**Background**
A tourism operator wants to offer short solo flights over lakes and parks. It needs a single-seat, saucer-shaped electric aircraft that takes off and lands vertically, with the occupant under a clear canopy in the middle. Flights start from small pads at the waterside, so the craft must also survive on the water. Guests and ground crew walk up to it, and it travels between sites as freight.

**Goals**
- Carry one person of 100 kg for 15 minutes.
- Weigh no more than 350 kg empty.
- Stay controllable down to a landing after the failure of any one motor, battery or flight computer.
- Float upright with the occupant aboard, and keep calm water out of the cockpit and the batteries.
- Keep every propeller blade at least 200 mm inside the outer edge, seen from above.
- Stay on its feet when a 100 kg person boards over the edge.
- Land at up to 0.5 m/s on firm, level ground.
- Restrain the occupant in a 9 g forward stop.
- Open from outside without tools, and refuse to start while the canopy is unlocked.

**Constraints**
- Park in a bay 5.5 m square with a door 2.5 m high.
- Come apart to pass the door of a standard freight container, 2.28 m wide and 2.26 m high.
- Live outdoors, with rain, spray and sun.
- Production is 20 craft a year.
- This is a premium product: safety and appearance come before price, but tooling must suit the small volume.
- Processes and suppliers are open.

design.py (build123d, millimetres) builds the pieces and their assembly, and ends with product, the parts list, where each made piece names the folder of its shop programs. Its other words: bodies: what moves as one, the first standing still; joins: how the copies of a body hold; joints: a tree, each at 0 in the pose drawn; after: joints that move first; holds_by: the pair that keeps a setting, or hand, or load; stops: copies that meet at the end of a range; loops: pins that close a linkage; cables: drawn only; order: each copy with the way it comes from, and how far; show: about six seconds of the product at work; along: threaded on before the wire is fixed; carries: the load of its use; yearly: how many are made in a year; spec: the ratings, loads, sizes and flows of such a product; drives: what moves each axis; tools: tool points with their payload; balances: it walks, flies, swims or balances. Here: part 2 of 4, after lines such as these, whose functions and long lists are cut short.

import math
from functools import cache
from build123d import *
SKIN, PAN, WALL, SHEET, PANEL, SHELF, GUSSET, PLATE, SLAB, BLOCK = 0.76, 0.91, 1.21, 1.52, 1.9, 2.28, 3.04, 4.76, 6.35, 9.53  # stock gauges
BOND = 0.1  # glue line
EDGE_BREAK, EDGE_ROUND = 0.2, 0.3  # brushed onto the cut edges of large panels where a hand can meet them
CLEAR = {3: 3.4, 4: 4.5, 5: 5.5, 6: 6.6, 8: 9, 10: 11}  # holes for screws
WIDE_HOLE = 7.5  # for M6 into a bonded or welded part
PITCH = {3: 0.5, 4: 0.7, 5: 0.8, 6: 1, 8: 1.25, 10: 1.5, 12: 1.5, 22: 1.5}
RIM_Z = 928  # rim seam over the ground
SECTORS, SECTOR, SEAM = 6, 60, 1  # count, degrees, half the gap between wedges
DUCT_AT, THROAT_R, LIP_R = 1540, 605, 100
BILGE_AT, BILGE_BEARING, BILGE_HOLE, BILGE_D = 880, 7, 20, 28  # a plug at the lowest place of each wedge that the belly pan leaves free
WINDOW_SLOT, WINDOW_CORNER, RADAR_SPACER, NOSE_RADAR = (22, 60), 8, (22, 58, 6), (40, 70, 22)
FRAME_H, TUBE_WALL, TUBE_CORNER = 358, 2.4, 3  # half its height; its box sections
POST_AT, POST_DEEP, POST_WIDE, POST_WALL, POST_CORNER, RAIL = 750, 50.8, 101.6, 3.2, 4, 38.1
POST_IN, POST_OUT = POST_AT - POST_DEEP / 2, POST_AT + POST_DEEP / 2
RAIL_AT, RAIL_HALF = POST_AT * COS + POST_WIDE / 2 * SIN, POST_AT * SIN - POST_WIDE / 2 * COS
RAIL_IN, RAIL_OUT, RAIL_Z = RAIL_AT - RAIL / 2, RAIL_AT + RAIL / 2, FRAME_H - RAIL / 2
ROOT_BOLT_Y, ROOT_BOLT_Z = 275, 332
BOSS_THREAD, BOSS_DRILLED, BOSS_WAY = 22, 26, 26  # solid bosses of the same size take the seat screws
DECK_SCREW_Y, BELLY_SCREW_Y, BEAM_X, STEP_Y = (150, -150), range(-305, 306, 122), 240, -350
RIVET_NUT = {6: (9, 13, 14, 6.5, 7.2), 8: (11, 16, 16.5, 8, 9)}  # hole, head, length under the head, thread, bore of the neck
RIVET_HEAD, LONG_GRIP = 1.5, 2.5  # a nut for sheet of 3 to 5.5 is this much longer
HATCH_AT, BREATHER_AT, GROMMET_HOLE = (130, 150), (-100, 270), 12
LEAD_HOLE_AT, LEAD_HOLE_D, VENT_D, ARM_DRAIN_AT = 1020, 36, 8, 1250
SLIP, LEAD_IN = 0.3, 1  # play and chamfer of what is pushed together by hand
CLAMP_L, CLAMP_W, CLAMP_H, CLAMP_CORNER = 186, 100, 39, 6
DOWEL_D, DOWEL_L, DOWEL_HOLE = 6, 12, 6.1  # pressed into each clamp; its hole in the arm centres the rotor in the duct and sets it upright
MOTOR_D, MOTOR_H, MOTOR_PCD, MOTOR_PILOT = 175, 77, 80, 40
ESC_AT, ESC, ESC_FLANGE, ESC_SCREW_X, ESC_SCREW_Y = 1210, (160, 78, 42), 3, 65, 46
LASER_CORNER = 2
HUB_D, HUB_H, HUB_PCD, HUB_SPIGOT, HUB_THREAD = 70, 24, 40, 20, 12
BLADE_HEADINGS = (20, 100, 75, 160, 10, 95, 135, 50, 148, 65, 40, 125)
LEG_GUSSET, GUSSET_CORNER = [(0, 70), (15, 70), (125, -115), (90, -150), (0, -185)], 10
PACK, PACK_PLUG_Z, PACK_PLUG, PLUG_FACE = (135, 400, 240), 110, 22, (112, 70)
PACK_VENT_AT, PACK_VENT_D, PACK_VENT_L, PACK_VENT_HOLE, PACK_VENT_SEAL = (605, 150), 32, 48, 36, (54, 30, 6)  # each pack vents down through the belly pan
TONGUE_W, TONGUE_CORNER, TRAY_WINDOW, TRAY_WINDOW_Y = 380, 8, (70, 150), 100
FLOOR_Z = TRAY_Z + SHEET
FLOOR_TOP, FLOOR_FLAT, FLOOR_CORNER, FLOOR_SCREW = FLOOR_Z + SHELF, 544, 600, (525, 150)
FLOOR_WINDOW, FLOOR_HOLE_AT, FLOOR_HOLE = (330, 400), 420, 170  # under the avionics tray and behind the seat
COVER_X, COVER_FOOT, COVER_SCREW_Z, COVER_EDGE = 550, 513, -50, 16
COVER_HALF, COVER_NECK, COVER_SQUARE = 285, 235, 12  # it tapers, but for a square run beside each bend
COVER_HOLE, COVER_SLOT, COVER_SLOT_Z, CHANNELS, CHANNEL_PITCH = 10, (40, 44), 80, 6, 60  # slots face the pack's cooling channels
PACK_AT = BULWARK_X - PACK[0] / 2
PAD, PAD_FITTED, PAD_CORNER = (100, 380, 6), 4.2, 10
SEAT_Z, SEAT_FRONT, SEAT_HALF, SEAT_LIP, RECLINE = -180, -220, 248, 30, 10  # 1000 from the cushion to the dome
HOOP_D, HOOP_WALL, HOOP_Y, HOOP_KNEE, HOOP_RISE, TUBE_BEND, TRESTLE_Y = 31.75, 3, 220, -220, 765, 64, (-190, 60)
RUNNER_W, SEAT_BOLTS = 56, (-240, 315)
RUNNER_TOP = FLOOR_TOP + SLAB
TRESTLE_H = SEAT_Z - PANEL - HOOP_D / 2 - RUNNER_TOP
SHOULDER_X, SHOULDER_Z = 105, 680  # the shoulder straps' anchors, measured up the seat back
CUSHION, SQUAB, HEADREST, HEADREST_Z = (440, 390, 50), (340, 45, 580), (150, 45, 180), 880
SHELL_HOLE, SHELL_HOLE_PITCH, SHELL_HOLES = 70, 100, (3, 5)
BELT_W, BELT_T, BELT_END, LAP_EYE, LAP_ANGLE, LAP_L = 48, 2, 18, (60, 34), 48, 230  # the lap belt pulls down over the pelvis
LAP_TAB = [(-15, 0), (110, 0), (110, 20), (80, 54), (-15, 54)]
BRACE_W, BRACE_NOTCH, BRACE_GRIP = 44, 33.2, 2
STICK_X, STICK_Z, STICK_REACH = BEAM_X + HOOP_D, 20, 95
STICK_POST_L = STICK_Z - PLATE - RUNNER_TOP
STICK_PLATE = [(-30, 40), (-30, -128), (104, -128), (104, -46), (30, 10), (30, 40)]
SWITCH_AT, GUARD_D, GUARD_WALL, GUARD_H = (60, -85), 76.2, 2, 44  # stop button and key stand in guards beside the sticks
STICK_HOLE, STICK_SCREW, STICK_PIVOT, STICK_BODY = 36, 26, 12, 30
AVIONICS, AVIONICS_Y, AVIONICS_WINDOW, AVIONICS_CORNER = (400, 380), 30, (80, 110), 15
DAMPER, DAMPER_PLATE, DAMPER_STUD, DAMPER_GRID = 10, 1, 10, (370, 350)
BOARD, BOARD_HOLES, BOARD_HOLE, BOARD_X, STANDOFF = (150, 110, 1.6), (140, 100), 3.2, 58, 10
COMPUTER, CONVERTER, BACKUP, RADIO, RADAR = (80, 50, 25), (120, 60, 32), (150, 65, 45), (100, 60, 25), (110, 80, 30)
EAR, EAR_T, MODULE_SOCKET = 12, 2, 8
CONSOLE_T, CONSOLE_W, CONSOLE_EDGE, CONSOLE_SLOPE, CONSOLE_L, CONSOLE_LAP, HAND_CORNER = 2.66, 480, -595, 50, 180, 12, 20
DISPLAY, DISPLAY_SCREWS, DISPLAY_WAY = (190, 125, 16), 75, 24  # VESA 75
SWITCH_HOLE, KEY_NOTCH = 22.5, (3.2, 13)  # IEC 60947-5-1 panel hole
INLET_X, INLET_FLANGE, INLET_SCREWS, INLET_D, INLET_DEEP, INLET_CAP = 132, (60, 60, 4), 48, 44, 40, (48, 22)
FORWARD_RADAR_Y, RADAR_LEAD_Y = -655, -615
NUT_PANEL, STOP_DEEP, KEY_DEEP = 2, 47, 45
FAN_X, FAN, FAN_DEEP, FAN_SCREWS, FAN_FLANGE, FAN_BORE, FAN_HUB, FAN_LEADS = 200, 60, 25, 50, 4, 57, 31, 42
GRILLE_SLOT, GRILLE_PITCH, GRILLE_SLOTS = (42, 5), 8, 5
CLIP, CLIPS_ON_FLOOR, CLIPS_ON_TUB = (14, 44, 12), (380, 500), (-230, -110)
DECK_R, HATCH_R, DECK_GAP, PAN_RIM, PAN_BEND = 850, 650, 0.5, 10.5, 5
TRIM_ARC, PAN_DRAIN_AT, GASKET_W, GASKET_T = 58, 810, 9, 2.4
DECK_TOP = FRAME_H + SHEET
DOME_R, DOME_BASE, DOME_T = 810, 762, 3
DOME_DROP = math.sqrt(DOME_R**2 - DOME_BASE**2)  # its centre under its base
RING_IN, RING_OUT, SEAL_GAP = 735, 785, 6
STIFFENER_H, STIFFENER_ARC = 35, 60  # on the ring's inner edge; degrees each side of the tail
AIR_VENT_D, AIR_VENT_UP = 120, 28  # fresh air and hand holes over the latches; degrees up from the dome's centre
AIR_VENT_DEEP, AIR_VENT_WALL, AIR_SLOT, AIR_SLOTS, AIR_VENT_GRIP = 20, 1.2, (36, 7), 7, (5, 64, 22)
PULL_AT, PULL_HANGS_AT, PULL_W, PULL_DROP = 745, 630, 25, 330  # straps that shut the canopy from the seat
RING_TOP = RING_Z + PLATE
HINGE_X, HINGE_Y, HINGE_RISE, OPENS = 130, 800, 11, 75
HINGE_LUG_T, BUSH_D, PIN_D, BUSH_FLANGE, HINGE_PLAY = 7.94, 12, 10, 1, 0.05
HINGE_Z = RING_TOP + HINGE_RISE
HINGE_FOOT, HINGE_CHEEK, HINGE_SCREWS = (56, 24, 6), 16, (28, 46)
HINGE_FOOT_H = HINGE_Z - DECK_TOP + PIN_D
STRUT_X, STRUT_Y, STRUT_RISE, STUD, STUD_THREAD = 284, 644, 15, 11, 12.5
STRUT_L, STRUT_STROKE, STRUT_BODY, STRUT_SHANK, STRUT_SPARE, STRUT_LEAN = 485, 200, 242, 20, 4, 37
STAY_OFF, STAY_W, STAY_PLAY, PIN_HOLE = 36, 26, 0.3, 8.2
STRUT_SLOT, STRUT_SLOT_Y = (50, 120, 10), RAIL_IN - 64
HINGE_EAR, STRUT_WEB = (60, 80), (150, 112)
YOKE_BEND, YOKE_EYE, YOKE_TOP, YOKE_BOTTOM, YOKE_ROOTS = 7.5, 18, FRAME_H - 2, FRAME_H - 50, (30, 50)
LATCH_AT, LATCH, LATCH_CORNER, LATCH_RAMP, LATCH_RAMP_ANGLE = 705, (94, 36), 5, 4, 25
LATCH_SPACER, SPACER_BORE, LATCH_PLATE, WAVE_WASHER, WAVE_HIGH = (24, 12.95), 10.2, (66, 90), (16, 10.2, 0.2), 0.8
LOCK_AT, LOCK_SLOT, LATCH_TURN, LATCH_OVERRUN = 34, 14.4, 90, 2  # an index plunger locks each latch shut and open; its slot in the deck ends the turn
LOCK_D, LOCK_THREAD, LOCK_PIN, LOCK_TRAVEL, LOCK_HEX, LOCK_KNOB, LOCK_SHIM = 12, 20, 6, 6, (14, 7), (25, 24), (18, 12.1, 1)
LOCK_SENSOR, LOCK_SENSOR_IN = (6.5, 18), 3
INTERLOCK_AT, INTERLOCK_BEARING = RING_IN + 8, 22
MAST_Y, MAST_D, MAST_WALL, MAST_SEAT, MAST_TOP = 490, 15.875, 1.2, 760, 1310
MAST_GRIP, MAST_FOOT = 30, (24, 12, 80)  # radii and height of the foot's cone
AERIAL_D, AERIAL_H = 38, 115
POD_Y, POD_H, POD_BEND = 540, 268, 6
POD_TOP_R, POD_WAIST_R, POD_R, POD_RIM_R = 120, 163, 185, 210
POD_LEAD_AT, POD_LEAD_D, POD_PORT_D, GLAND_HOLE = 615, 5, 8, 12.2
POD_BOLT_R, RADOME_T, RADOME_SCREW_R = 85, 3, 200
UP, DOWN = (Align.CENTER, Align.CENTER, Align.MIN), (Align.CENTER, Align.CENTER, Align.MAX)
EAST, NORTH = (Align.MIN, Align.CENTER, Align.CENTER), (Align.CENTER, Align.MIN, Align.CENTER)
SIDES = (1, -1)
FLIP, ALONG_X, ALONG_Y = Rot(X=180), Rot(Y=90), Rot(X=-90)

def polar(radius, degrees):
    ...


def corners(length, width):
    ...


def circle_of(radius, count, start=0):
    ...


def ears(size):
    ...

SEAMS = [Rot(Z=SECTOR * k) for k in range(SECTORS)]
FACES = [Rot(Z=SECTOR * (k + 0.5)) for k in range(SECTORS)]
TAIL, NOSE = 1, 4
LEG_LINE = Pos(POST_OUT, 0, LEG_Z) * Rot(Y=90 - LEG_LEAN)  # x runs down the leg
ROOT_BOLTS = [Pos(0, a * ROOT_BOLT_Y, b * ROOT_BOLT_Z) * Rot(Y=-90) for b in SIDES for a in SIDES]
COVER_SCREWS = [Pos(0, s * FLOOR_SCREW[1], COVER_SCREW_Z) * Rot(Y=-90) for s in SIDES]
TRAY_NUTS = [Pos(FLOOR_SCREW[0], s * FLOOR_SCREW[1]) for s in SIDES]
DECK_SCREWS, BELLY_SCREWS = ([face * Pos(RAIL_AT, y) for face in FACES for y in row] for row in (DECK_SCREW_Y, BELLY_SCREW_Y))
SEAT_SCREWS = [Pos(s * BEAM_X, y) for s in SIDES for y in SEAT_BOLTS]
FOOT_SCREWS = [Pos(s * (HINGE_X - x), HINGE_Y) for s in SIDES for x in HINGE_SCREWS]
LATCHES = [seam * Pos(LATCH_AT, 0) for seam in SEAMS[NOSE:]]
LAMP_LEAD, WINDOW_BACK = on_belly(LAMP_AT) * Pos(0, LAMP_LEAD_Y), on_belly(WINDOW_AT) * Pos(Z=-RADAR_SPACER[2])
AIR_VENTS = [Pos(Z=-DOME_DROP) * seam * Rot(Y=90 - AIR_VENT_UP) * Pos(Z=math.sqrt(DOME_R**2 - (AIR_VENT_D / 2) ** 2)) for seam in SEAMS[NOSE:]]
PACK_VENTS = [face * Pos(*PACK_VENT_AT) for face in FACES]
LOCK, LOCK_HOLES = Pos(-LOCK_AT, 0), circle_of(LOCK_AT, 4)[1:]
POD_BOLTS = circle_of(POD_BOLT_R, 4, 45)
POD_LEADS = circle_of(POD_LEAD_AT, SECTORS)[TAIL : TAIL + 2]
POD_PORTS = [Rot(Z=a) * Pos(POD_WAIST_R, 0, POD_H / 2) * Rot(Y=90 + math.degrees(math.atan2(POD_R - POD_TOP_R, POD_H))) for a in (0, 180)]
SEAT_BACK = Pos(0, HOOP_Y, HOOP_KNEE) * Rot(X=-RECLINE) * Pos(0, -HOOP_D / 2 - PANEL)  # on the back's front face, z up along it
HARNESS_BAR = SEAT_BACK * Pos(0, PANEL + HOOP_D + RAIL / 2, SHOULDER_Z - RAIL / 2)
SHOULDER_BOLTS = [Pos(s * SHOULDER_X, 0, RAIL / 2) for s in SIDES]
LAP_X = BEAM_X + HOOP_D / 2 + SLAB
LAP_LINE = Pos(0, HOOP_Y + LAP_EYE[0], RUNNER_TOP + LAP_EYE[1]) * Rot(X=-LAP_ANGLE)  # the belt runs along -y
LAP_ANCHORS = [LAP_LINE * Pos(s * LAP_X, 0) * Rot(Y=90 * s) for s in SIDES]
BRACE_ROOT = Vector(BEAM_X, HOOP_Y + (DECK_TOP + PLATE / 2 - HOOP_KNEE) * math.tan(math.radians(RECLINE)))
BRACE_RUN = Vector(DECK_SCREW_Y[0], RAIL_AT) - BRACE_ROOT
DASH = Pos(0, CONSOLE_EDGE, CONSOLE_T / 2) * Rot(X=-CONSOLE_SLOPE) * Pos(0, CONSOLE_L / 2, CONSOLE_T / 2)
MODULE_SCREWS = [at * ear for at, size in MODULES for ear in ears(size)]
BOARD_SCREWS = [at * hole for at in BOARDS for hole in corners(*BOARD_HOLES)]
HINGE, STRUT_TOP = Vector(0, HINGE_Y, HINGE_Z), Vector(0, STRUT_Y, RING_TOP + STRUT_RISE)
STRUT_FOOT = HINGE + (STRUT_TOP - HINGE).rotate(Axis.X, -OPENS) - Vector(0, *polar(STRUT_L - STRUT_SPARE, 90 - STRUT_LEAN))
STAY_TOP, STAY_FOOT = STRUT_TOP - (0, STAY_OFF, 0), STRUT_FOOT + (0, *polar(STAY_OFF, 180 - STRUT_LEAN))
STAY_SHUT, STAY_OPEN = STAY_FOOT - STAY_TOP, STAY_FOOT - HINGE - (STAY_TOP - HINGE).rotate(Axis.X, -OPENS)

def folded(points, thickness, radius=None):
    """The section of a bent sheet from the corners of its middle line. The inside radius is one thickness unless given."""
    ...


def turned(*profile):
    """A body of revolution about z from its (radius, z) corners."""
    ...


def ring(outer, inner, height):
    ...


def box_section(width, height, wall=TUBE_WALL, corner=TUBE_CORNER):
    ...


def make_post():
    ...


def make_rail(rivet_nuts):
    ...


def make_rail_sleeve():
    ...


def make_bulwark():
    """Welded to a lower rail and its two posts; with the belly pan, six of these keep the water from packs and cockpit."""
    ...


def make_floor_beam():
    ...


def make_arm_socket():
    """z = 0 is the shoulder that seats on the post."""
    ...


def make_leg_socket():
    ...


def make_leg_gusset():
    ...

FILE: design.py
def make_pack_cover():
    """One side of the cockpit tub; holds its pack down and in."""
    foot, top, back = FLOOR_TOP + WALL / 2, FLOOR_Z + PACK[2] + PAD_FITTED + WALL / 2, RAIL_OUT - WALL / 2
    plan = [(COVER_FOOT, COVER_HALF), (COVER_X + COVER_SQUARE, COVER_HALF), (back - COVER_SQUARE, COVER_NECK), (RAIL_OUT, COVER_NECK)]
    with BuildPart() as cover:
        with BuildSketch(Plane.XZ):
            add(folded([(COVER_FOOT, foot), (COVER_X, foot), (COVER_X, top), (back, top), (back, COVER_SCREW_Z + COVER_EDGE)], WALL))
        extrude(amount=COVER_HALF, both=True)
        with BuildSketch():
            Polygon(*[(x, -y) for x, y in plan], *reversed(plan), align=None)
        extrude(amount=-FRAME_H, mode=Mode.INTERSECT)
        with Locations(*TRAY_NUTS):
            Hole(CLEAR[6] / 2)
        with Locations((back, 0)), Locations(*COVER_SCREWS):
            Hole(COVER_HOLE / 2, 5)
        with BuildSketch(Plane.YZ.offset(COVER_X)), Locations((0, FLOOR_Z + PACK[2] / 2)), GridLocations(CHANNEL_PITCH, 2 * COVER_SLOT_Z, CHANNELS, 2):
            RectangleRounded(*COVER_SLOT, TONGUE_CORNER)
        extrude(amount=WALL, both=True, mode=Mode.SUBTRACT)
    return cover.part


def make_pack_pad():
    with BuildPart() as pad:
        with BuildSketch():
            RectangleRounded(*PAD[:2], PAD_CORNER)
        extrude(amount=PAD[2])
    return pad.part


def make_floor():
    with BuildPart() as floor:
        with BuildSketch():
            RegularPolygon(FLOOR_FLAT, SECTORS, major_radius=False)
            Circle(FLOOR_CORNER, mode=Mode.INTERSECT)
            with Locations((0, AVIONICS_Y)):
                RectangleRounded(*FLOOR_WINDOW, HAND_CORNER, mode=Mode.SUBTRACT)
            with Locations(*FACES[: TAIL + 2]), Locations((FLOOR_HOLE_AT, 0)):
                Circle(FLOOR_HOLE / 2, mode=Mode.SUBTRACT)
        extrude(amount=SHELF)
        with Locations(*FACES), Locations(*TRAY_NUTS):
            Hole(CLEAR[6] / 2)
        with Locations(*SEAT_SCREWS):
            Hole(BOSS_WAY / 2)
        with Locations((0, AVIONICS_Y)), Locations(*corners(*DAMPER_GRID)):
            Hole(CLEAR[4] / 2)
    return floor.part


def make_seat_runner():
    with BuildPart() as runner:
        with BuildSketch(), Locations((0, sum(SEAT_BOLTS) / 2)):
            SlotCenterToCenter(SEAT_BOLTS[1] - SEAT_BOLTS[0], RUNNER_W, rotation=90)
        extrude(amount=SLAB)
        with Locations(*[(0, y) for y in (*SEAT_BOLTS, *TRESTLE_Y, HOOP_Y)]):  # bolts, and vents under the tubes
            Hole(CLEAR[8] / 2)
    return runner.part


def seat_tube(path):
    with BuildPart() as tube:
        with BuildSketch(Plane(path @ 0, z_dir=path % 0)):
            Circle(HOOP_D / 2)
            Circle(HOOP_D / 2 - HOOP_WALL, mode=Mode.SUBTRACT)
        sweep(path=path)
    return tube.part


def make_roll_bar():
    knee, up = Vector(0, 0, HOOP_KNEE - RUNNER_TOP), Vector(0, *polar(1, 90 - RECLINE))
    side, top = Vector(BEAM_X, 0), knee + up * HOOP_RISE
    with BuildLine() as path:
        FilletPolyline(side, knee + side, top + side, radius=TUBE_BEND)
        ThreePointArc(top + side, top + up * BEAM_X, top - side)
        FilletPolyline(top - side, knee - side, -side, radius=TUBE_BEND)
    return seat_tube(path.wire())


def make_seat_trestle():
    with BuildLine() as path:
        FilletPolyline((BEAM_X, 0, 0), (BEAM_X, 0, TRESTLE_H), (-BEAM_X, 0, TRESTLE_H), (-BEAM_X, 0, 0), radius=TUBE_BEND)
    return seat_tube(path.wire())


def make_roll_bar_brace():
    """Ties a leg of the roll bar, on the origin, to the tail rail at the height of the deck."""
    with BuildPart() as brace:
        with BuildSketch():
            SlotCenterPoint((BRACE_RUN.length / 2, 0), (0, 0), BRACE_W)
            split(bisect_by=Plane.YZ.offset(BRACE_GRIP))
            Circle(BRACE_NOTCH / 2, mode=Mode.SUBTRACT)
        extrude(amount=PLATE)
        with Locations((BRACE_RUN.length, 0)):
            Hole(WIDE_HOLE / 2)
    return brace.part


def make_harness_bar():
    """Welded across the back of the roll bar; takes the shoulder straps."""
    with BuildPart() as bar:
        with BuildSketch(Plane.YZ):
            add(box_section(RAIL, RAIL))
        extrude(amount=BEAM_X + HOOP_D / 2, both=True)
        with Locations(*SHOULDER_BOLTS):
            Hole(CLEAR[8] / 2)
    return bar.part


def make_seat_shell():
    top, pan = (SEAT_BACK * Pos(0, PANEL / 2, HOOP_RISE + BEAM_X)).position, SEAT_Z - PANEL / 2
    with BuildPart() as shell:
        with BuildSketch(Plane.YZ):
            add(folded([(SEAT_FRONT, pan - SEAT_LIP), (SEAT_FRONT, pan), (top.Y - (top.Z - pan) * math.tan(math.radians(RECLINE)), pan), (top.Y, top.Z)], PANEL))
        extrude(amount=SEAT_HALF, both=True)
        back = Plane(SEAT_BACK * Rot(X=90))
        with BuildSketch(back):
            with Locations(*[(s * (HEADREST[0] + SEAT_HALF) / 2, SHOULDER_Z - HAND_CORNER / 2) for s in SIDES]):  # a tongue is left for the headrest
                RectangleRounded(SEAT_HALF, 2 * SEAT_HALF, HAND_CORNER / 2, align=NORTH[:2])
            with Locations((0, SHOULDER_Z - SQUAB[2] / 2)), GridLocations(SHELL_HOLE_PITCH, SHELL_HOLE_PITCH, *SHELL_HOLES):
                Circle(SHELL_HOLE / 2)
        extrude(amount=2 * PANEL, both=True, mode=Mode.SUBTRACT)
    return shell.part


def make_stick_post():
    return ring(HOOP_D, HOOP_D - 2 * HOOP_WALL, STICK_POST_L)


def make_stick_plate():
    """Caps the post. It carries the stick, which stands on the origin, and the stop button or the key."""
    with BuildPart() as plate:
        with BuildSketch() as outline:
            Polygon(*STICK_PLATE, align=None)
            fillet(outline.vertices(), AVIONICS_CORNER)
            with Locations(SWITCH_AT):
                Circle(SWITCH_HOLE / 2, mode=Mode.SUBTRACT)
                Rectangle(*KEY_NOTCH, align=NORTH[:2], mode=Mode.SUBTRACT)
        extrude(amount=PLATE)
        Hole(STICK_HOLE / 2)
        with GridLocations(0, 2 * STICK_SCREW, 1, 2):
            Hole(CLEAR[4] / 2)
    return plate.part


def make_switch_guard():
    return ring(GUARD_D, GUARD_D - 2 * GUARD_WALL, GUARD_H)


def make_harness_tab():
    """Stands on a runner, welded to it and to the roll bar's leg; takes one end of the lap belt."""
    with BuildPart() as tab:
        with BuildSketch() as outline:
            Polygon(*LAP_TAB, align=None)
            fillet(outline.vertices().sort_by(Axis.Y)[2:], GUSSET_CORNER)
        extrude(amount=SLAB)
        with Locations(LAP_EYE):
            Hole(CLEAR[8] / 2)
    return tab.part


def make_stick_base():
    with BuildPart() as base:
        with BuildSketch():
            RectangleRounded(48, 2 * STICK_SCREW + EAR, 6)
        extrude(amount=EAR_T)
        Cylinder(STICK_HOLE / 2 - 0.5, STICK_BODY, align=DOWN)
        Cone(19, 14, 16, align=UP)
        with Locations((0, 0, STICK_PIVOT)):
            Sphere(10.1, mode=Mode.SUBTRACT)
        with GridLocations(0, 2 * STICK_SCREW, 1, 2):
            Hole(CLEAR[4] / 2)
    return base.part


def make_stick_grip():
    with BuildPart() as grip:
        Sphere(10)
        Cylinder(5, 30, align=UP)
        with Locations((0, 0, 25)):
            Cone(13, 18, 95, align=UP)
        fillet(grip.edges().group_by(Axis.Z)[-1], 10)
    return grip.part


def make_cushion(size):
    with BuildPart() as cushion:
        Box(*size)
        fillet(cushion.edges(), 14)
    return cushion.part


def make_harness():
    """Lap belt and shoulder straps, buckled over the empty seat."""
    side, face, top = LAP_X + BELT_T / 2, -SQUAB[1] - BELT_T / 2, SHOULDER_Z + BELT_T / 2
    buckle = LAP_LINE * Pos(0, -LAP_L)
    strap = [buckle, buckle * Pos(Z=BELT_W), SEAT_BACK * Pos(0, face, top), HARNESS_BAR * Pos(0, BELT_END, (RAIL + BELT_T) / 2)]
    with BuildPart() as harness:
        with BuildSketch(Plane(LAP_LINE)):
            add(folded([(-side, BELT_END), (-side, -LAP_L), (side, -LAP_L), (side, BELT_END)], BELT_T, 10))
        with BuildSketch(*[Plane.YZ.offset(s * SHOULDER_X) for s in SIDES]):
            add(folded([(at.position.Y, at.position.Z) for at in strap], BELT_T, 10))
        extrude(amount=BELT_W / 2, both=True)
        with Locations(buckle * ALONG_Y):
            Cylinder(34, 16, align=DOWN)  # rotary buckle
        with Locations(*LAP_ANCHORS, *[HARNESS_BAR * at for at in SHOULDER_BOLTS]):
            Hole(CLEAR[8] / 2, 5)
    return harness.part


def make_avionics_tray():
    with BuildPart() as tray:
        with BuildSketch():
            RectangleRounded(*AVIONICS, AVIONICS_CORNER)
            with GridLocations(2 * BOARD_X, 0, 2, 1):
                RectangleRounded(*AVIONICS_WINDOW, AVIONICS_CORNER, mode=Mode.SUBTRACT)
        extrude(amount=SHELF)
        for places, d in ((corners(*DAMPER_GRID), CLEAR[4]), (BOARD_SCREWS, CLEAR[3]), (MODULE_SCREWS, CLINCH[4][0])):
            with Locations(*places):
                Hole(d / 2)
    return tray.part


def make_module(size):
    """A sealed electronic unit with two ears, and its socket on top."""
    with BuildPart() as case:
        with BuildSketch():
            RectangleRounded(size[0] + 2 * EAR, size[1], 4)
        extrude(amount=EAR_T)
        with BuildSketch():
            RectangleRounded(*size[:2], 4)
        extrude(amount=size[2])
        Cylinder(9, size[2] + MODULE_SOCKET, align=UP)
        with Locations(*ears(size)):
            Hole(CLEAR[4] / 2)
    return case.part


def make_distribution_board():
    with BuildPart() as board:
        Box(*BOARD, align=UP)
        with Locations(*corners(*BOARD_HOLES)):
            Hole(BOARD_HOLE / 2)
    return board.part


def make_console():
    run, drop = polar(CONSOLE_L, CONSOLE_SLOPE)
    with BuildPart() as console:
        with BuildSketch(Plane.YZ):
            add(folded([(-RAIL_AT - CONSOLE_LAP, CONSOLE_T / 2), (CONSOLE_EDGE, CONSOLE_T / 2), (CONSOLE_EDGE + run, CONSOLE_T / 2 - drop)], CONSOLE_T))
        extrude(amount=CONSOLE_W / 2, both=True)
        fillet([e for e in console.edges() if abs(e.length - CONSOLE_T) < 0.01 and e.center().Z < -drop / 2], HAND_CORNER)
        with Locations(*[(x, -RAIL_AT) for x in DECK_SCREW_Y]):
            Hole(CLEAR[6] / 2)
        with Locations((0, RADAR_LEAD_Y)):
            Hole(GROMMET_HOLE / 2, 5)
        with Locations(DASH):
            Hole(DISPLAY_WAY / 2, 5)
            with Locations(*corners(DISPLAY_SCREWS, DISPLAY_SCREWS)):
                Hole(CLEAR[4] / 2, 5)
            with Locations((INLET_X, 0)):
                Hole((INLET_D + LEAD_IN) / 2, 5)
                with Locations(*corners(INLET_SCREWS, INLET_SCREWS)):
                    Hole(CLEAR[4] / 2, 5)
            with GridLocations(2 * FAN_X, 0, 2, 1):
                with Locations(*corners(FAN_SCREWS, FAN_SCREWS)[::3]):
                    Hole(CLEAR[4] / 2, 5)
                with GridLocations(0, GRILLE_PITCH, 1, GRILLE_SLOTS):
                    Box(*GRILLE_SLOT, 10, mode=Mode.SUBTRACT)
    return console.part


def make_display():
    with BuildPart() as display:
        Box(*DISPLAY, align=UP)
        fillet(display.edges().filter_by(Axis.Z), 8)
        with Locations((0, 0, DISPLAY[2])):
            Box(DISPLAY[0] - 20, DISPLAY[1] - 20, 2, mode=Mode.SUBTRACT)
        with Locations(*corners(DISPLAY_SCREWS, DISPLAY_SCREWS)):
            Hole(4 / 2, 6)  # M4
    return display.part


def make_charge_inlet():
    """Drawn with its cap on; the panel lies under z = 0."""
    with BuildPart() as inlet:
        Box(*INLET_FLANGE, align=UP)
        fillet(inlet.edges().filter_by(Axis.Z), 6)
        Cylinder(INLET_CAP[0] / 2, INLET_CAP[1], align=UP)
        fillet(inlet.edges().group_by(Axis.Z)[-1], 3)
        Cylinder(INLET_D / 2, INLET_DEEP, align=DOWN)
        with Locations(*corners(INLET_SCREWS, INLET_SCREWS)):
            Hole(CLEAR[4] / 2)
    return inlet.part


def make_fan_frame():
    """The outlet lies on z = 0."""
    with BuildPart() as frame:
        with BuildSketch(Plane.XY, Plane.XY.offset(FAN_DEEP - FAN_FLANGE)):
            RectangleRounded(FAN, FAN, 4.2)
        extrude(amount=FAN_FLANGE)
        Cylinder(FAN / 2 - 0.2, FAN_DEEP, align=UP)
        Hole(FAN_BORE / 2)
        Cylinder(FAN_HUB / 2, 3, align=UP)
        with PolarLocations(FAN_HUB / 2 - 1, 3, -90):
            Box(14.5, 3.8, 3, align=(Align.MIN, Align.CENTER, Align.MIN))
        with Locations(*corners(FAN_SCREWS, FAN_SCREWS)):
            Hole(4.3 / 2)
        with Locations((0, 1 - (FAN_HUB + FAN) / 2, 0.6)):  # channel for the leads
            Box(2.5, FAN, 1.3, mode=Mode.SUBTRACT)
    return frame.part


def make_fan_impeller():
    low, high, tip = 3.4, FAN_DEEP - 0.5, FAN_BORE / 2 - 0.82
    with BuildPart() as blade:
        for r, lean in ((FAN_HUB / 2 - 0.6, 48), (tip + 2, 28)):
            half = 0.47 * (high - low - 0.8) / math.sin(math.radians(lean))
            with BuildSketch(Plane((r, 0, (low + high) / 2), (0, *polar(1, lean)), (1, 0, 0))):
                with BuildLine():
                    ThreePointArc((-half, 0), (0, 0.14 * half + 0.9), (half, 0))
                    ThreePointArc((half, 0), (0, 0.14 * half), (-half, 0))
                make_face()
        loft()
        with Locations((0, 0, low)):
            Cylinder(tip, high - low, align=UP, mode=Mode.INTERSECT)
    with BuildPart() as impeller:
        with Locations((0, 0, low)):
            Cylinder(FAN_HUB / 2, high - low, align=UP)
        fillet(impeller.edges().group_by(Axis.Z)[-1], 1.24)
        with PolarLocations(0, 7):
            add(blade.part)
    return impeller.part


def make_fan_leads():
    with BuildPart() as leads:
        with Locations(*[Pos(0.6 * s, -FAN_LEADS, 0.6) * ALONG_Y for s in SIDES]):
            Cylinder(0.58, FAN_LEADS - FAN_HUB / 2 + 0.9, align=UP)
    return leads.part


def make_ring_nut(d, height, grips_at, grip_r):
    """Holds a panel switch from behind."""
    with BuildPart() as nut:
        with BuildSketch(Plane.XY.offset(-NUT_PANEL)):
            Circle(d / 2)
            Circle(22 / 2, mode=Mode.SUBTRACT)  # M22
            with PolarLocations(grips_at, 12):
                Circle(grip_r, mode=Mode.SUBTRACT)
        extrude(amount=-height)
    return nut.part


def make_stop_body():
    with BuildPart() as body:
        Cylinder(29.5 / 2, 11, align=UP)
        fillet(body.edges().group_by(Axis.Z)[-1], 1.2)
        Cylinder(22 / 2, 13, align=DOWN)  # M22
        with Locations((0, 0, 11)):
            Hole(9.17, 6)
    return body.part


def make_stop_contacts():
    with BuildPart() as contacts:
        with BuildSketch(Plane.XY.offset(-13)):
            RectangleRounded(29.5, 29.5, 2)
        extrude(amount=-6)
        with Locations((0, 0, -STOP_DEEP)), GridLocations(10, 0, 2, 1):
            Box(9.7, 38, 28, align=UP)
            with Locations((0, 19, 8), (0, -19, 8)):  # wire entries
                Box(4.5, 12, 4.5, mode=Mode.SUBTRACT)
            with Locations((0, 14, 1), (0, -14, 1)):  # terminal screws
                Cylinder(3.25, 4, mode=Mode.SUBTRACT)
                Cylinder(2.75, 2.4, align=UP)
                Box(5.5, 1, 1.6, mode=Mode.SUBTRACT)
    return contacts.part


def make_stop_head():
    with BuildPart() as head:
        with Locations((0, 0, 20)):
            Cylinder(20, 19, align=UP)
            fillet(head.edges().group_by(Axis.Z)[-1], 9.5)
            fillet(head.edges().group_by(Axis.Z)[0], 1.5)
            Cylinder(9.02, 9.8, align=DOWN)
    return head.part


def make_key_body():
    with BuildPart() as body:
        add(turned((8, -16), (11, -16), (11, 0), (15, 0), (15, 7.5), (13.5, 9), (9.65, 9), (9.65, 2), (0, 2), (0, -2), (8, -2)))
        with Locations((0, 11.5)):  # sits in the hole's notch
            Box(3, 2.4, 1.6, align=DOWN)
    return body.part


def make_key_contacts():
    with BuildPart() as contacts:
        with Locations((0, 0, -16)):
            Box(30, 34, 8)
            Cylinder(11.05, 4, align=UP, mode=Mode.SUBTRACT)
        with Locations((0, 0, -KEY_DEEP)), GridLocations(10, 0, 2, 1):
            Box(9.8, 40, 25, align=UP)
            with Locations((0, 20, 8), (0, -20, 8)):  # wire entries
                Box(5, 8, 4, mode=Mode.SUBTRACT)
            with Locations((0, 15, 2), (0, -15, 2)):  # terminal screws
                Cylinder(3.3, 4, mode=Mode.SUBTRACT)
                Cylinder(2.9, 2, align=UP)
                Box(5, 0.8, 1.2, mode=Mode.SUBTRACT)
    return contacts.part


def make_key():
    with BuildPart() as key:
        add(turned((0, 2), (9.5, 2), (9.5, 9.9), (8.9, 10.5), (0, 10.5)))
        with BuildSketch(Plane.YZ):
            with Locations((0, 19.5)):
                Rectangle(8, 21)
            with Locations((0, 32)):
                RectangleRounded(24, 20, 7)
            with Locations((0, 37)):
                Circle(2.5, mode=Mode.SUBTRACT)
        extrude(amount=1, both=True)
    return key.part


# ---------------------------------------------------------------- deck, canopy and mast


def make_deck_half():
    swing = CenterArc((0, 0), LOCK_AT, 180, LATCH_TURN)
    with BuildPart() as deck:
        with BuildSketch():
            Circle(DECK_R)
            Circle(HATCH_R, mode=Mode.SUBTRACT)
            split(bisect_by=Plane.YZ.offset(DECK_GAP / 2))
            with Locations((STRUT_X, STRUT_SLOT_Y)):  # way for the gas spring
                RectangleRounded(*STRUT_SLOT, mode=Mode.SUBTRACT)
            with Locations(LATCHES[1]):
                SlotArc(swing, LOCK_SLOT, mode=Mode.SUBTRACT)
        extrude(amount=SHEET)
        chamfer([e for side in deck.faces().filter_by(Axis.Z) for e in side.outer_wire().edges()], EDGE_BREAK)
        with Locations(*DECK_SCREWS):  # the rivet nuts' heads lie flush in these
            Hole(RIVET_NUT[6][1] / 2 + 0.5)
        with Locations(*FOOT_SCREWS):
            Hole(CLEAR[6] / 2)
        with Locations(*LATCHES):
            Hole(LATCH_SPACER[0] / 2 + 1)
    return deck.part


def make_hatch_trim():
    """A rubber channel on the deck's edge, where the occupant climbs in."""
    with BuildPart() as trim:
        with BuildSketch(Plane.XZ.rotated((0, 0, -TRIM_ARC))):
            with Locations((HATCH_R - 3, 0)):
                RectangleRounded(8, 5, 1.5, align=EAST[:2])
            with Locations((HATCH_R, 0)):
                Rectangle(8, SHEET + BOND, align=EAST[:2], mode=Mode.SUBTRACT)
        revolve(axis=Axis.Z, revolution_arc=2 * TRIM_ARC)
    return trim.part


def make_canopy_ring():
    """Half of the ring, with an ear for a hinge and a web for a gas spring."""
    with BuildPart() as half:
        with BuildSketch():
            Circle(RING_OUT)
            Circle(RING_IN, mode=Mode.SUBTRACT)
            with Locations((STRUT_X + STUD, STRUT_Y)):
                RectangleRounded(*STRUT_WEB, LASER_CORNER, align=EAST[:2])
            Circle(RING_OUT, mode=Mode.INTERSECT)
            with Locations((HINGE_X + BUSH_FLANGE, HINGE_Y + HINGE_RISE + 1)):
                RectangleRounded(*HINGE_EAR, LASER_CORNER, align=(Align.MIN, Align.MAX))
            split(bisect_by=Plane.YZ)
        extrude(amount=PLATE)
        with Locations((PULL_AT, 0)):
            Hole(CLEAR[4] / 2)
    return half.part


def make_canopy_stiffener():
    """Stitch welded upright on the ring, it keeps the gas springs from twisting the ring off its seal."""
    with BuildPart() as stiffener:
        with BuildSketch(Plane.XZ.rotated((0, 0, -STIFFENER_ARC))), Locations((RING_IN + SHELF / 2, 0)):
            Rectangle(SHELF, STIFFENER_H)
        revolve(axis=Axis.Z, revolution_arc=2 * STIFFENER_ARC)
    return stiffener.part


def make_pull_strap():
    """Lies on the canopy ring, on z = 0, and hangs inside the hatch."""
    with BuildPart() as strap:
        with BuildSketch(Plane.XZ):
            add(folded([(PULL_AT + 9, BELT_T / 2), (PULL_HANGS_AT, BELT_T / 2), (PULL_HANGS_AT, -PULL_DROP)], BELT_T, 10))
        extrude(amount=PULL_W / 2, both=True)
        with Locations((PULL_AT, 0)):
            Hole(CLEAR[4] / 2)
    return strap.part


def make_hinge_lug():
    """An upright ear; the origin is in its bore."""
    with BuildPart() as lug:
        with BuildSketch():
            Circle(HINGE_RISE)
            Rectangle(2 * HINGE_RISE, HINGE_RISE, align=(Align.CENTER, Align.MAX))
        extrude(amount=HINGE_LUG_T)
        Hole(BUSH_D / 2)
    return lug.part


def make_strut_lug():
    """Takes the gas spring's ball stud, on the origin, and the stay's pin."""
    with BuildPart() as lug:
        with BuildSketch(), Locations((-STAY_OFF / 2, 0)):
            SlotCenterToCenter(STAY_OFF, 2 * STRUT_RISE)
            Rectangle(STAY_OFF + 2 * STRUT_RISE, STRUT_RISE, align=(Align.CENTER, Align.MAX))
        extrude(amount=PLATE)
        Hole(CLEAR[6] / 2)
        with Locations((-STAY_OFF, 0)):
            Hole(PIN_HOLE / 2)
    return lug.part


def make_stay():
    """The end of its slot stops the open canopy before the gas spring is fully out."""
    start, end = STAY_SHUT.length - PIN_D, STAY_OPEN.length - SLIP / 2
    with BuildPart() as stay:
        with BuildSketch():
            SlotCenterPoint((end / 2, 0), (0, 0), STAY_W)
            SlotCenterPoint(((start + end) / 2, 0), (end, 0), PIN_D + SLIP, mode=Mode.SUBTRACT)
        extrude(amount=BLOCK)
        Hole((PIN_D + SLIP) / 2)
    return stay.part


def make_hinge_foot():
    with BuildPart() as foot:
        with BuildSketch():
            RectangleRounded(*HINGE_FOOT[:2], 2, align=EAST[:2])
        extrude(amount=HINGE_FOOT_H)
        with Locations((HINGE_CHEEK, 0, HINGE_FOOT[2])):
            Box(*HINGE_FOOT[:2], HINGE_FOOT_H, align=(Align.MIN, Align.CENTER, Align.MIN), mode=Mode.SUBTRACT)
        with Locations(*[(x, 0) for x in HINGE_SCREWS]):
            Hole(CLEAR[6] / 2)
        with Locations(Pos(Z=HINGE_Z - DECK_TOP) * ALONG_X):
            Hole(8 / 2)  # M8
    return foot.part


def make_strut_yoke():
    """Bolted inside the tail rail; its two arms carry the lower ends of the gas springs and the stays."""
    x, y, stud, pin = STRUT_X + STUD + PLATE / 2, RAIL_IN - PLATE / 2, STRUT_FOOT, STAY_FOOT
    tip = [(pin.Y - YOKE_EYE, pin.Z + YOKE_EYE), (pin.Y - YOKE_EYE, stud.Z - YOKE_EYE), (stud.Y + YOKE_EYE, stud.Z - YOKE_EYE)]
    end = pin.Y - 2 * YOKE_EYE
    with BuildPart() as yoke:
        extrude(folded([(-x, end), (-x, y), (x, y), (x, end)], PLATE, YOKE_BEND), FRAME_H, dir=(0, 0, 1))
        with BuildSketch(Plane.YZ) as side:
            Polygon(*tip, (y - YOKE_ROOTS[0], YOKE_BOTTOM), (RAIL_OUT, YOKE_BOTTOM), (RAIL_OUT, YOKE_TOP), (y - YOKE_ROOTS[1], YOKE_TOP), align=None)
            fillet(side.vertices(), GUSSET_CORNER)
            for eye, d in ((stud, CLEAR[6]), (pin, PIN_HOLE)):
                with Locations((eye.Y, eye.Z)):
                    Circle(d / 2, mode=Mode.SUBTRACT)
        extrude(amount=2 * x, both=True, mode=Mode.INTERSECT)
        with Locations(*[Pos(s * ROOT_BOLT_Y, y, ROOT_BOLT_Z) * ALONG_Y for s in SIDES]):
            Hole(CLEAR[8] / 2, 5)
    return yoke.part

def ball_socket():
    """The end of a gas spring, round the ball of a stud on the origin; the shank points along x."""
    with BuildPart() as socket:
        with Locations((0, 0, STUD + 2)):
            Cylinder(8, 10)
        fillet(socket.edges().group_by(Axis.Z)[-1], 1.5)
        with Locations(Pos(STRUT_SHANK, 0, STUD) * ALONG_X):
            Cylinder(5, 13.6, align=DOWN)
        with Locations((0, 0, STUD)):
            Sphere(5.1, mode=Mode.SUBTRACT)
    return socket.part


def make_gas_spring_tube():
    with BuildPart() as tube:
        with Locations(Pos(STRUT_SHANK + STRUT_BODY, 0, STUD) * ALONG_X):
            Cylinder(9, STRUT_BODY, align=DOWN)
            fillet(tube.edges().group_by(Axis.X)[0], 3.6)
            fillet(tube.edges().group_by(Axis.X)[-1], 1.8)
            Cylinder(4.1, STRUT_BODY - 6, align=DOWN, mode=Mode.SUBTRACT)
            with Locations((0, 0, -10.8)):  # rolled in to hold the rod's guide
                Torus(9.6, 1.2, mode=Mode.SUBTRACT)
        add(ball_socket())
    return tube.part


def make_gas_spring_rod():
    """Fully out."""
    with BuildPart() as rod:
        with Locations(Pos(STRUT_L - STRUT_SHANK, 0, STUD) * ALONG_X):
            Cylinder(4, STRUT_L - STRUT_STROKE - 2 * STRUT_SHANK - 8, align=DOWN)
        add(Pos(STRUT_L, 0) * Rot(Z=180) * ball_socket())
    return rod.part


def make_ball_stud():
    with BuildPart() as stud:
        with BuildSketch():
            RegularPolygon(4, 6, major_radius=False)
        extrude(amount=3.85)
        Cylinder(2.7, STUD, align=UP)
        Cylinder(6 / 2, STUD_THREAD, align=DOWN)  # M6
        with Locations((0, 0, STUD)):
            Sphere(5)
    return stud.part


def make_air_vent():
    """A clear cup with a slotted floor. Its barbs are ramped both ways: a rescuer pulls it out by its grip, and reaches the latch through the hole."""
    r, glazing, floor = AIR_VENT_D / 2 - 0.1, DOME_T + 0.06, AIR_VENT_WALL - AIR_VENT_DEEP
    barb = [(r, -glazing - 5), (r + 0.6, -glazing - 1), (r, -glazing)]
    with BuildPart() as vent:
        add(turned((0, -AIR_VENT_DEEP), (r, -AIR_VENT_DEEP), *barb, (r, 0), (r + 5, 0), (r + 4, 1.5), (r - AIR_VENT_WALL, 1.5), (r - AIR_VENT_WALL, floor), (0, floor)))
        with Locations((0, 0, floor)):
            with PolarLocations(r, 12):  # slits make the wall springy
                Box(12, 6, 2 * AIR_VENT_DEEP, align=UP, mode=Mode.SUBTRACT)
            with GridLocations(AIR_SLOT[0] + 10, AIR_SLOT[1] + 3, 2, AIR_SLOTS):
                Box(*AIR_SLOT, AIR_VENT_DEEP, mode=Mode.SUBTRACT)
            Box(*AIR_VENT_GRIP, align=UP)
            Box(AIR_VENT_GRIP[0], AIR_VENT_GRIP[1] - 10, AIR_VENT_GRIP[2] - 5, align=UP, mode=Mode.SUBTRACT)
    return vent.part


def make_canopy():
    """One round dome with a flat flange."""
    with BuildPart() as dome:
        with BuildSketch(Plane.XZ):
            Rectangle(RING_OUT, DOME_T, align=Align.MIN)
            with Locations((0, -DOME_DROP)):
                Circle(DOME_R)
                Circle(DOME_R - DOME_T, mode=Mode.SUBTRACT)
            Rectangle(DOME_R, DOME_R, align=Align.MIN, mode=Mode.INTERSECT)
        revolve(axis=Axis.Z)
        with Locations((0, MAST_Y)):  # aerial lead
            Hole(VENT_D / 2)
        with Locations(*AIR_VENTS):
            Hole(AIR_VENT_D / 2, 10)
    return dome.part


def make_mast_foot():
    """A saddle bonded on the dome. z = 0 is the mast's seat."""
    with BuildPart() as foot:
        with Locations((0, 0, MAST_GRIP)):
            Cone(*MAST_FOOT, align=DOWN)
        with Locations((0, -MAST_Y, RING_TOP - DOME_DROP - MAST_SEAT)):
            Sphere(DOME_R + BOND, mode=Mode.SUBTRACT)
        Cylinder(MAST_D / 2 + BOND, MAST_GRIP, align=UP, mode=Mode.SUBTRACT)
        Hole(VENT_D / 2)
    return foot.part


def make_mast():
    return ring(MAST_D, MAST_D - 2 * MAST_WALL, MAST_TOP - MAST_SEAT)


def make_aerial():
    r, bore = AERIAL_D / 2, MAST_D / 2 + 0.05
    return turned((bore, 0), (r - 4, 0), (r, 8), (r, AERIAL_H - 4), (r - 4, AERIAL_H), (0, AERIAL_H), (0, MAST_GRIP), (bore, MAST_GRIP))


# ---------------------------------------------------------------- belly and pod


def make_belly_pan():
    with BuildPart() as pan:
        with BuildSketch(Plane.XZ):
            add(folded([(0, -PAN / 2), (DECK_R + PAN / 2, -PAN / 2), (DECK_R + PAN / 2, PAN_RIM)], PAN, PAN_BEND))
        revolve(axis=Axis.Z)
        with Locations(*BELLY_SCREWS):
            Hole(WIDE_HOLE / 2)
        with Locations((0, POD_Y)), Locations(*POD_BOLTS):
            Hole(RIVET_NUT[6][0] / 2)
        with Locations(*PACK_VENTS):
            Hole(PACK_VENT_HOLE / 2)
        Hole(BILGE_HOLE / 2)
        with Locations(*POD_LEADS):
            Hole(GLAND_HOLE / 2)
        with PolarLocations(PAN_DRAIN_AT, SECTORS):  # outside the gasket
            Hole(VENT_D / 2)
    return pan.part


def make_belly_gasket():
    """Closed-cell foam under one rail and one post, inside the screws, glued end to end with the next. The rivet nuts' heads set its squeeze."""
    with BuildPart() as gasket:
        with BuildSketch():
            with Locations((RAIL_IN + TUBE_CORNER, 0)):
                Rectangle(GASKET_W, 2 * RAIL_HALF, align=EAST[:2])
            for s, mode in zip(SIDES, (Mode.ADD, Mode.SUBTRACT)):
                with Locations(Rot(Z=s * SECTOR / 2) * Pos(POST_IN - TUBE_CORNER, 0)):
                    Rectangle(POST_DEEP / 2, POST_WIDE, align=EAST[:2], mode=mode)
        extrude(amount=GASKET_T)
    return gasket.part


def pod_profile():
    """The inside of the pod, from the middle of its top out to its rim; z points down."""
    with BuildLine() as profile:
        Line((0, 0), (POD_TOP_R, 0))
        Spline((POD_TOP_R, 0), (POD_WAIST_R, POD_H / 2), (POD_R, POD_H))
        Line((POD_R, POD_H), (POD_RIM_R, POD_H))
        fillet(profile.vertices().sort_by(Axis.X)[1:3], POD_BEND)
    return profile.wire()


def make_pod():
    with BuildPart() as pod:
        with BuildSketch(Plane.YZ):
            with BuildLine():
                add(pod_profile())
                offset(amount=WALL, side=Side.RIGHT)
            make_face()
        revolve(axis=Axis.Z)
        with Locations(*POD_BOLTS):
            Hole(WIDE_HOLE / 2)
        with Locations(*circle_of(RADOME_SCREW_R, 6)):
            Hole(CLEAR[4] / 2)
        with Locations(*POD_PORTS):
            Hole(POD_PORT_D / 2, 5)
    return pod.part


def make_radome():
    with BuildPart() as radome:
        Cylinder(POD_RIM_R, RADOME_T, align=UP)
        with Locations(*circle_of(RADOME_SCREW_R, 6), *ears(RADAR)):
            Hole(CLEAR[5] / 2)
        with Locations((0, POD_TOP_R)):  # drain
            Hole(VENT_D / 2)
    return radome.part


# ---------------------------------------------------------------- standard parts

CAP_HEAD = {3: (5.5, 2.5), 4: (7, 3), 5: (8.5, 4), 6: (10, 5), 8: (13, 6), 10: (16, 8)}  # ISO 4762: head, key
BUTTON_HEAD = {3: (5.7, 2), 4: (7.6, 2.5), 5: (9.5, 3), 6: (10.5, 4), 8: (14, 5)}  # ISO 7380: head, key
LOCK_NUT = {4: (7, 3.2, 5), 5: (8, 4.7, 6.2), 6: (10, 5.2, 7), 8: (13, 6.8, 9.2), 10: (16, 8.4, 11.4)}  # ISO 7040: flats, hexagon, height
CLINCH = {4: (5.4, 7.9, 2), 5: (6.4, 8.7, 2)}  # clinch nut: shank, body, height


def make_screw(d, length, heads=CAP_HEAD):
    head, key = heads[d]
    height = d if heads is CAP_HEAD else 0.55 * d
    with BuildPart() as screw:
        Cylinder(head / 2, height, align=UP)
        chamfer(screw.edges().group_by(Axis.Z)[-1], 0.1 * d if heads is CAP_HEAD else 0.42 * d)
        Cylinder(d / 2, length, align=DOWN)
        with BuildSketch(Plane.XY.offset(height)):
            RegularPolygon(key / 2, 6, major_radius=False)
        extrude(amount=-0.55 * height, mode=Mode.SUBTRACT)
    return screw.part


def make_lock_nut(d):
    flats, steel, height = LOCK_NUT[d]
    with BuildPart() as nut:
        with BuildSketch():
            RegularPolygon(flats / 2, 6, major_radius=False)
        extrude(amount=steel)
        Cylinder(0.45 * flats, height, align=UP)
        Hole(d / 2)
    return nut.part


def hexagon(flats, height):
    with BuildPart() as body:
        Cylinder(0.578 * flats, height, align=UP)
        chamfer(body.edges().group_by(Axis.Z)[-1], 0.05 * flats)
        with BuildSketch():
            RegularPolygon(flats / 2, 6, major_radius=False)
        extrude(amount=height, mode=Mode.INTERSECT)
    return body.part


def make_plain_nut(d, flats, height):
    with BuildPart() as nut:
        add(hexagon(flats, height))
        Hole(d / 2)
    return nut.part


def make_rivet_nut(d, longer=0):
    """As sold; setting folds its neck into a collar behind the sheet"""
    hole, head, length, thread, neck = RIVET_NUT[d]
    r, length = hole / 2 - 0.05, length + longer
    with BuildPart() as nut:
        Cylinder(head / 2, RIVET_HEAD, align=UP)
        Cylinder(r, length, align=DOWN)
        chamfer(nut.edges().group_by(Axis.Z)[0], 0.4)
        with Locations((0, 0, -0.6)), PolarLocations(r, 24):  # straight knurl
            Box(0.3, 0.12 * r, length - 0.6, align=DOWN, mode=Mode.SUBTRACT)
        Hole(d / 2)
        with Locations((0, 0, thread - length)):
            Cylinder(neck / 2, length, align=UP, mode=Mode.SUBTRACT)
    return nut.part


def make_clinch_nut(d):
    shank, body, height = CLINCH[d]
    return turned((d / 2, -0.9), (shank / 2, -0.9), (shank / 2, 0), (body / 2, 0), (body / 2, height), (d / 2, height))


def make_grommet(hole, bore, flange, panel=1):
    """For a sheet that lies under z = 0."""
    with BuildPart() as grommet:
        with Locations((0, 0, flange / 2), (0, 0, -panel - flange / 2)):
            Cylinder(hole / 2 + 2, flange)
        fillet(grommet.edges().filter_by(GeomType.CIRCLE), 0.4 * flange)
        Cylinder(hole / 2, panel, align=DOWN)
        Hole(bore / 2)
    return grommet.part


def make_dowel():
    with BuildPart() as dowel:
        Cylinder(DOWEL_D / 2, DOWEL_L, align=UP)  # m6
        chamfer(dowel.edges().filter_by(GeomType.CIRCLE), 0.6)
    return dowel.part


def make_gland_body():
    """M12 cable gland; the sheet lies under z = 0."""
    with BuildPart() as body:
        add(Pos(Z=1) * make_plain_nut(7.8, 15, 4))
        add(turned((3.9, -7), (5.3, -7), (6, -6.3), (6, 1.5), (6.2, 1.5), (6.2, 13.86), (4.9, 13.86), (4.9, 5), (3.9, 5)))
    return body.part


def make_gland_seal():
    with BuildPart() as seals:
        add(turned((3.5, 5), (4.85, 5), (4.85, 14.7), (4.1, 19.53), (3.5, 19.53)))
        add(ring(15, 12.2, 1))
    return seals.part


def make_gland_dome():
    with BuildPart() as nut:
        add(Pos(Z=6) * make_plain_nut(12.5, 15, 7.44))
        with BuildSketch(Plane.XZ):
            with BuildLine():
                Polyline((4.7, 21), (4.2, 21), (4.2, 19.53), (4.9, 14.8), (6.25, 14.07), (6.25, 6), (7.2, 6), (7.2, 14.7))
                RadiusArc((7.2, 14.7), (4.7, 21), -6.3)
            make_face()
        revolve(axis=Axis.Z)
    return nut.part


def make_gland_locknut():
    with BuildPart() as nut:
        add(Pos(Z=-NUT_PANEL) * FLIP * hexagon(18, 5))
        Hole(12.1 / 2)
    return nut.part


def make_standoff():
    with BuildPart() as standoff:
        Cylinder(3.245, STANDOFF, align=UP)
        chamfer(standoff.edges().filter_by(GeomType.CIRCLE), 0.44)
        with BuildSketch():
            RegularPolygon(5.5 / 2, 6, major_radius=False, rotation=30)
        extrude(amount=STANDOFF, mode=Mode.INTERSECT)
        Hole(3 / 2)  # M3
    return standoff.part


def make_shoulder_screw(length):
    """ISO 7379 with an M8 thread; z = 0 is the end of the shoulder."""
    with BuildPart() as screw:
        Cylinder(8 / 2, 13, align=DOWN)
        Cylinder(PIN_D / 2 - 0.02, length + 0.1, align=UP)  # f9
        with BuildSketch(screw.faces().sort_by(Axis.Z)[-1]):
            Circle(8)
        extrude(amount=7)
        with BuildSketch(screw.faces().sort_by(Axis.Z)[-1]):
            RegularPolygon(2.5, 6, major_radius=False)
        extrude(amount=-4.2, mode=Mode.SUBTRACT)
    return screw.part


def make_hinge_bush():
    """The flange stands on z = 0."""
    bore, r = PIN_D / 2, BUSH_D / 2
    with BuildPart() as bush:
        add(turned((bore + 0.3, BUSH_FLANGE), (bore, BUSH_FLANGE - 0.3), (bore, -9), (r - 0.46, -9), (r, -8.2), (r, 0), (9, 0), (9, BUSH_FLANGE)))
        fillet(bush.edges().group_by(Axis.Z)[-1].sort_by(SortBy.RADIUS)[-1], 0.2)
    return bush.part


def make_latch():
    """A turn button: its nose holds the canopy ring down, its tail carries the plunger, and a quarter turn frees the ring."""
    run = LATCH_RAMP / math.tan(math.radians(LATCH_RAMP_ANGLE))
    with BuildPart() as latch:
        with BuildSketch():
            RectangleRounded(*LATCH, LATCH_CORNER)
        extrude(amount=SLAB)
        Hole((PIN_D + SLIP) / 2)
        with Locations(LOCK):
            Hole(LOCK_D / 2)  # M12 x 1.5
        for bearing, size in ((0, LATCH[0]), (90, LATCH[1]), (-90, LATCH[1])):  # ramps draw the ring onto its seal
            with BuildSketch(Plane.XZ.rotated((0, 0, bearing))):
                Polygon((size / 2 - run, 0), (size / 2 + run, 0), (size / 2 + run, 2 * LATCH_RAMP), align=None)
            extrude(amount=LATCH[0], both=True, mode=Mode.SUBTRACT)
    return latch.part


def make_lock_body():
    with BuildPart() as body:
        Cylinder(LOCK_D / 2, LOCK_THREAD, align=DOWN)  # M12 x 1.5
        chamfer(body.edges().group_by(Axis.Z)[0], 0.6 * PITCH[LOCK_D])
        with BuildSketch():
            RegularPolygon(LOCK_HEX[0] / 2, 6, major_radius=False)
        extrude(amount=LOCK_HEX[1])
        Hole(LOCK_PIN / 2 + 0.03)
    return body.part


def make_lock_plunger():
    low, r, high = LOCK_HEX[1] + SLIP, LOCK_KNOB[0] / 2, LOCK_KNOB[1]
    with BuildPart() as plunger:
        with Locations((0, 0, low)):
            Cylinder(LOCK_PIN / 2, low + LOCK_THREAD + LOCK_TRAVEL, align=DOWN)
        chamfer(plunger.edges().group_by(Axis.Z)[0], 0.08 * LOCK_PIN)
        with BuildSketch(Plane.XZ):
            with BuildLine():
                neck = Spline((0.62 * r, low), (0.94 * r, low + 0.55 * high), tangents=((-0.1, 1), (1, 0.9)))
                rim = ThreePointArc(neck @ 1, (r, low + 0.65 * high), (0.93 * r, low + 0.76 * high))
                crown = Spline(rim @ 1, (0, low + high), tangents=((-0.6, 0.5), (-1, 0)))
                Polyline(crown @ 1, (0, low), neck @ 0)
            make_face()
        revolve(axis=Axis.Z)
    return plunger.part


def make_lock_sensor():
    with BuildPart() as sensor:
        Cylinder(LOCK_SENSOR[0] / 2, LOCK_SENSOR[1], align=DOWN)
    return sensor.part


def make_wave_washer():
    """Three waves, at their working height; free they stand 1.2 high."""
    wave = (WAVE_HIGH - WAVE_WASHER[2]) / 2
    rims = [Edge.make_spline([(*polar(d / 2, a), wave + polar(wave, 3 * a)[0]) for a in range(0, 360, 10)], periodic=True) for d in WAVE_WASHER[1::-1]]
    with BuildPart() as washer:
        extrude(Face.make_surface_from_curves(*rims), amount=WAVE_WASHER[2], dir=(0, 0, 1))
    return washer.part


def make_latch_spacer():
    return ring(LATCH_SPACER[0], SPACER_BORE, LATCH_SPACER[1])


def make_cable_clip():
    with BuildPart() as clip:
        Box(*CLIP, align=UP)
        offset(amount=-1.5, openings=clip.faces().filter_by(Axis.X))
    return clip.part


def make_damper_plate():
    r = DAMPER / 2 - 0.3
    return turned((0, -DAMPER_STUD), (1.5, -DAMPER_STUD), (2, 0.5 - DAMPER_STUD), (2, 0), (r, 0), (r, DAMPER_PLATE), (0, DAMPER_PLATE))


def make_damper_rubber():
    with BuildPart() as rubber:
        with Locations((0, 0, DAMPER / 2)):
            Cylinder(DAMPER / 2, DAMPER - 2 * DAMPER_PLATE)
    return rubber.part


# ---------------------------------------------------------------- where the copies lie


def each(*levels):
    """Every place of the first list with every place of the next, and so on."""
    places = [Location()]
    for level in levels:
        places = [outer * inner for outer in places for inner in (level if isinstance(level, list) else [level])]
    return places


MID, SAME = Pos(Z=RIM_Z), Location()
BOTH_WAYS = [SAME, FLIP]
ARMS, WEDGES = each(MID, SEAMS), each(MID, FACES)
BLACK_WEDGES, LEG_ARMS = WEDGES[:NOSE] + WEDGES[NOSE + 1 :], ARMS[1::2]
LEGS = each(LEG_ARMS, LEG_LINE)
HALF_DUCTS = [at for k in range(SECTORS) for at in (ARMS[k], ARMS[(k + 1) % SECTORS] * FLIP)]
CLAMPS = each(ARMS, Pos(DUCT_AT, 0), BOTH_WAYS)
MOTORS = each(CLAMPS, Pos(Z=CLAMP_H))
AXES = [Pos(*at.position) * Rot(Z=heading) for at, heading in zip(CLAMPS, BLADE_HEADINGS)]
BELLS = [at * BOTH_WAYS[u % 2] * Pos(Z=CLAMP_H) for u, at in enumerate(AXES)]
HUBS = [at * Pos(Z=SIDES[u % 2] * (CLAMP_H + MOTOR_H + HUB_H / 2)) for u, at in enumerate(AXES)]
SPIN = [SIDES[(u // 2 + u) % 2] for u in range(2 * SECTORS)]  # 1: anticlockwise from above
CONTROLLERS = each(ARMS, Pos(ESC_AT, 0), [Rot(X=-90 * s) for s in SIDES])
ESC_SCREWS = corners(2 * ESC_SCREW_X, 2 * ESC_SCREW_Y)
DECK, BELLY, BACK = MID * Pos(Z=DECK_TOP), MID * Pos(Z=-FRAME_H - RIVET_HEAD), MID * SEAT_BACK
DAMPERS = each(MID * Pos(0, AVIONICS_Y, FLOOR_TOP), corners(*DAMPER_GRID))
SHELF_TOP = MID * Pos(0, AVIONICS_Y, FLOOR_TOP + DAMPER + SHELF)
STICKS = [MID * Pos(s * STICK_X, TRESTLE_Y[0] + STICK_REACH, STICK_Z) for s in SIDES]
PANEL_FRONT, PANEL_BACK = DECK * DASH, DECK * DASH * Pos(Z=-CONSOLE_T)
SWITCHES = [at * Pos(s * SWITCH_AT[0], SWITCH_AT[1]) for at, s in zip(STICKS, SIDES)]
INLET = PANEL_FRONT * Pos(INLET_X, 0)
INLET_BOLTS, STICK_BOLTS = each(INLET, corners(INLET_SCREWS, INLET_SCREWS)), each(STICKS, [Pos(0, s * STICK_SCREW) for s in SIDES])
BRACES = [DECK * Plane((s * BRACE_ROOT.X, BRACE_ROOT.Y), (s * BRACE_RUN.X, BRACE_RUN.Y), (0, 0, 1)).location for s in SIDES]
FANS = [PANEL_BACK * Pos(s * FAN_X, 0) * Rot(Y=180) for s in SIDES]
FAN_BOLTS = each(FANS, corners(FAN_SCREWS, FAN_SCREWS)[1:3])
HINGES = [MID * Plane((s * HINGE_X, HINGE_Y, HINGE_Z), (0, s, 0), (s, 0, 0)).location for s in SIDES]
STRUT_LUGS = [MID * Pos(STRUT_TOP) * Plane.YZ.offset(x).location for x in (STRUT_X + STUD, -STRUT_X - STUD - PLATE)]
STRUT_ENDS, STAY_ENDS = ([MID * Plane(end + (s * (STRUT_X + STUD), 0, 0), foot - top, (-s, 0, 0)).location for end in (top, foot) for s in SIDES]
                         for top, foot in ((STRUT_TOP, STRUT_FOOT), (STAY_TOP, STAY_FOOT)))
LATCH_SEATS = each(MID * Pos(Z=RING_TOP - LATCH_SPACER[1]), LATCHES)
LOCKS, PULLS = each(MID * Pos(Z=RING_TOP + SLAB + LOCK_SHIM[2]), LATCHES, LOCK), each(MID * Pos(Z=RING_TOP), SEAMS[::3])
UPPER_BOLTS, LOWER_BOLTS = (each(WEDGES, Pos(RAIL_IN, 0), pair) for pair in (ROOT_BOLTS[:2], ROOT_BOLTS[2:]))
PADS = [Pos(PACK_AT, 0, FLOOR_Z + PACK[2] + PAD_FITTED) * FLIP, Pos(COVER_X + WALL / 2, 0, FLOOR_Z + PACK[2] / 2) * ALONG_X]
DECK_WASHERS = [DECK * at * Pos(Z={NOSE: CONSOLE_T, TAIL: PLATE}.get(n // 2, 0)) for n, at in enumerate(DECK_SCREWS)]
FLOOR_CLIPS = each([*ARMS, WEDGES[NOSE]], [Pos(x, 0, FLOOR_TOP) for x in CLIPS_ON_FLOOR])
TUB_CLIPS = each(WEDGES[NOSE], [Pos(COVER_X - WALL / 2, 0, z) for z in CLIPS_ON_TUB], Rot(Y=-90))
MAST = MID * Pos(0, MAST_Y, MAST_SEAT)
POD = BELLY * Pos(0, POD_Y, -PAN - RIVET_HEAD - WALL) * FLIP
RADOME = POD * Pos(Z=POD_H)
OBSTACLE_RADARS = [WEDGES[NOSE] * WINDOW_BACK * FLIP,  # looks at the ground ahead
                   DECK * Pos(0, FORWARD_RADAR_Y, CONSOLE_T + NOSE_RADAR[0] / 2) * ALONG_Y * Rot(Z=90)]  # looks level through the dome
INTERLOCK = DECK * Rot(Z=INTERLOCK_BEARING) * Pos(0, -INTERLOCK_AT)
UNDER_PAN = Pos(Z=-PAN) * FLIP
GLANDS = each(BELLY, POD_LEADS, UNDER_PAN)

if __name__ == "__main__":
    post, floor_beam, arm_socket, leg_socket, leg_gusset = make_post(), make_floor_beam(), make_arm_socket(), make_leg_socket(), make_leg_gusset()
    upper_rail, lower_rail, rail_sleeve, bulwark, belly_gasket = make_rail(DECK_SCREW_Y), make_rail(BELLY_SCREW_Y), make_rail_sleeve(), make_bulwark(), make_belly_gasket()
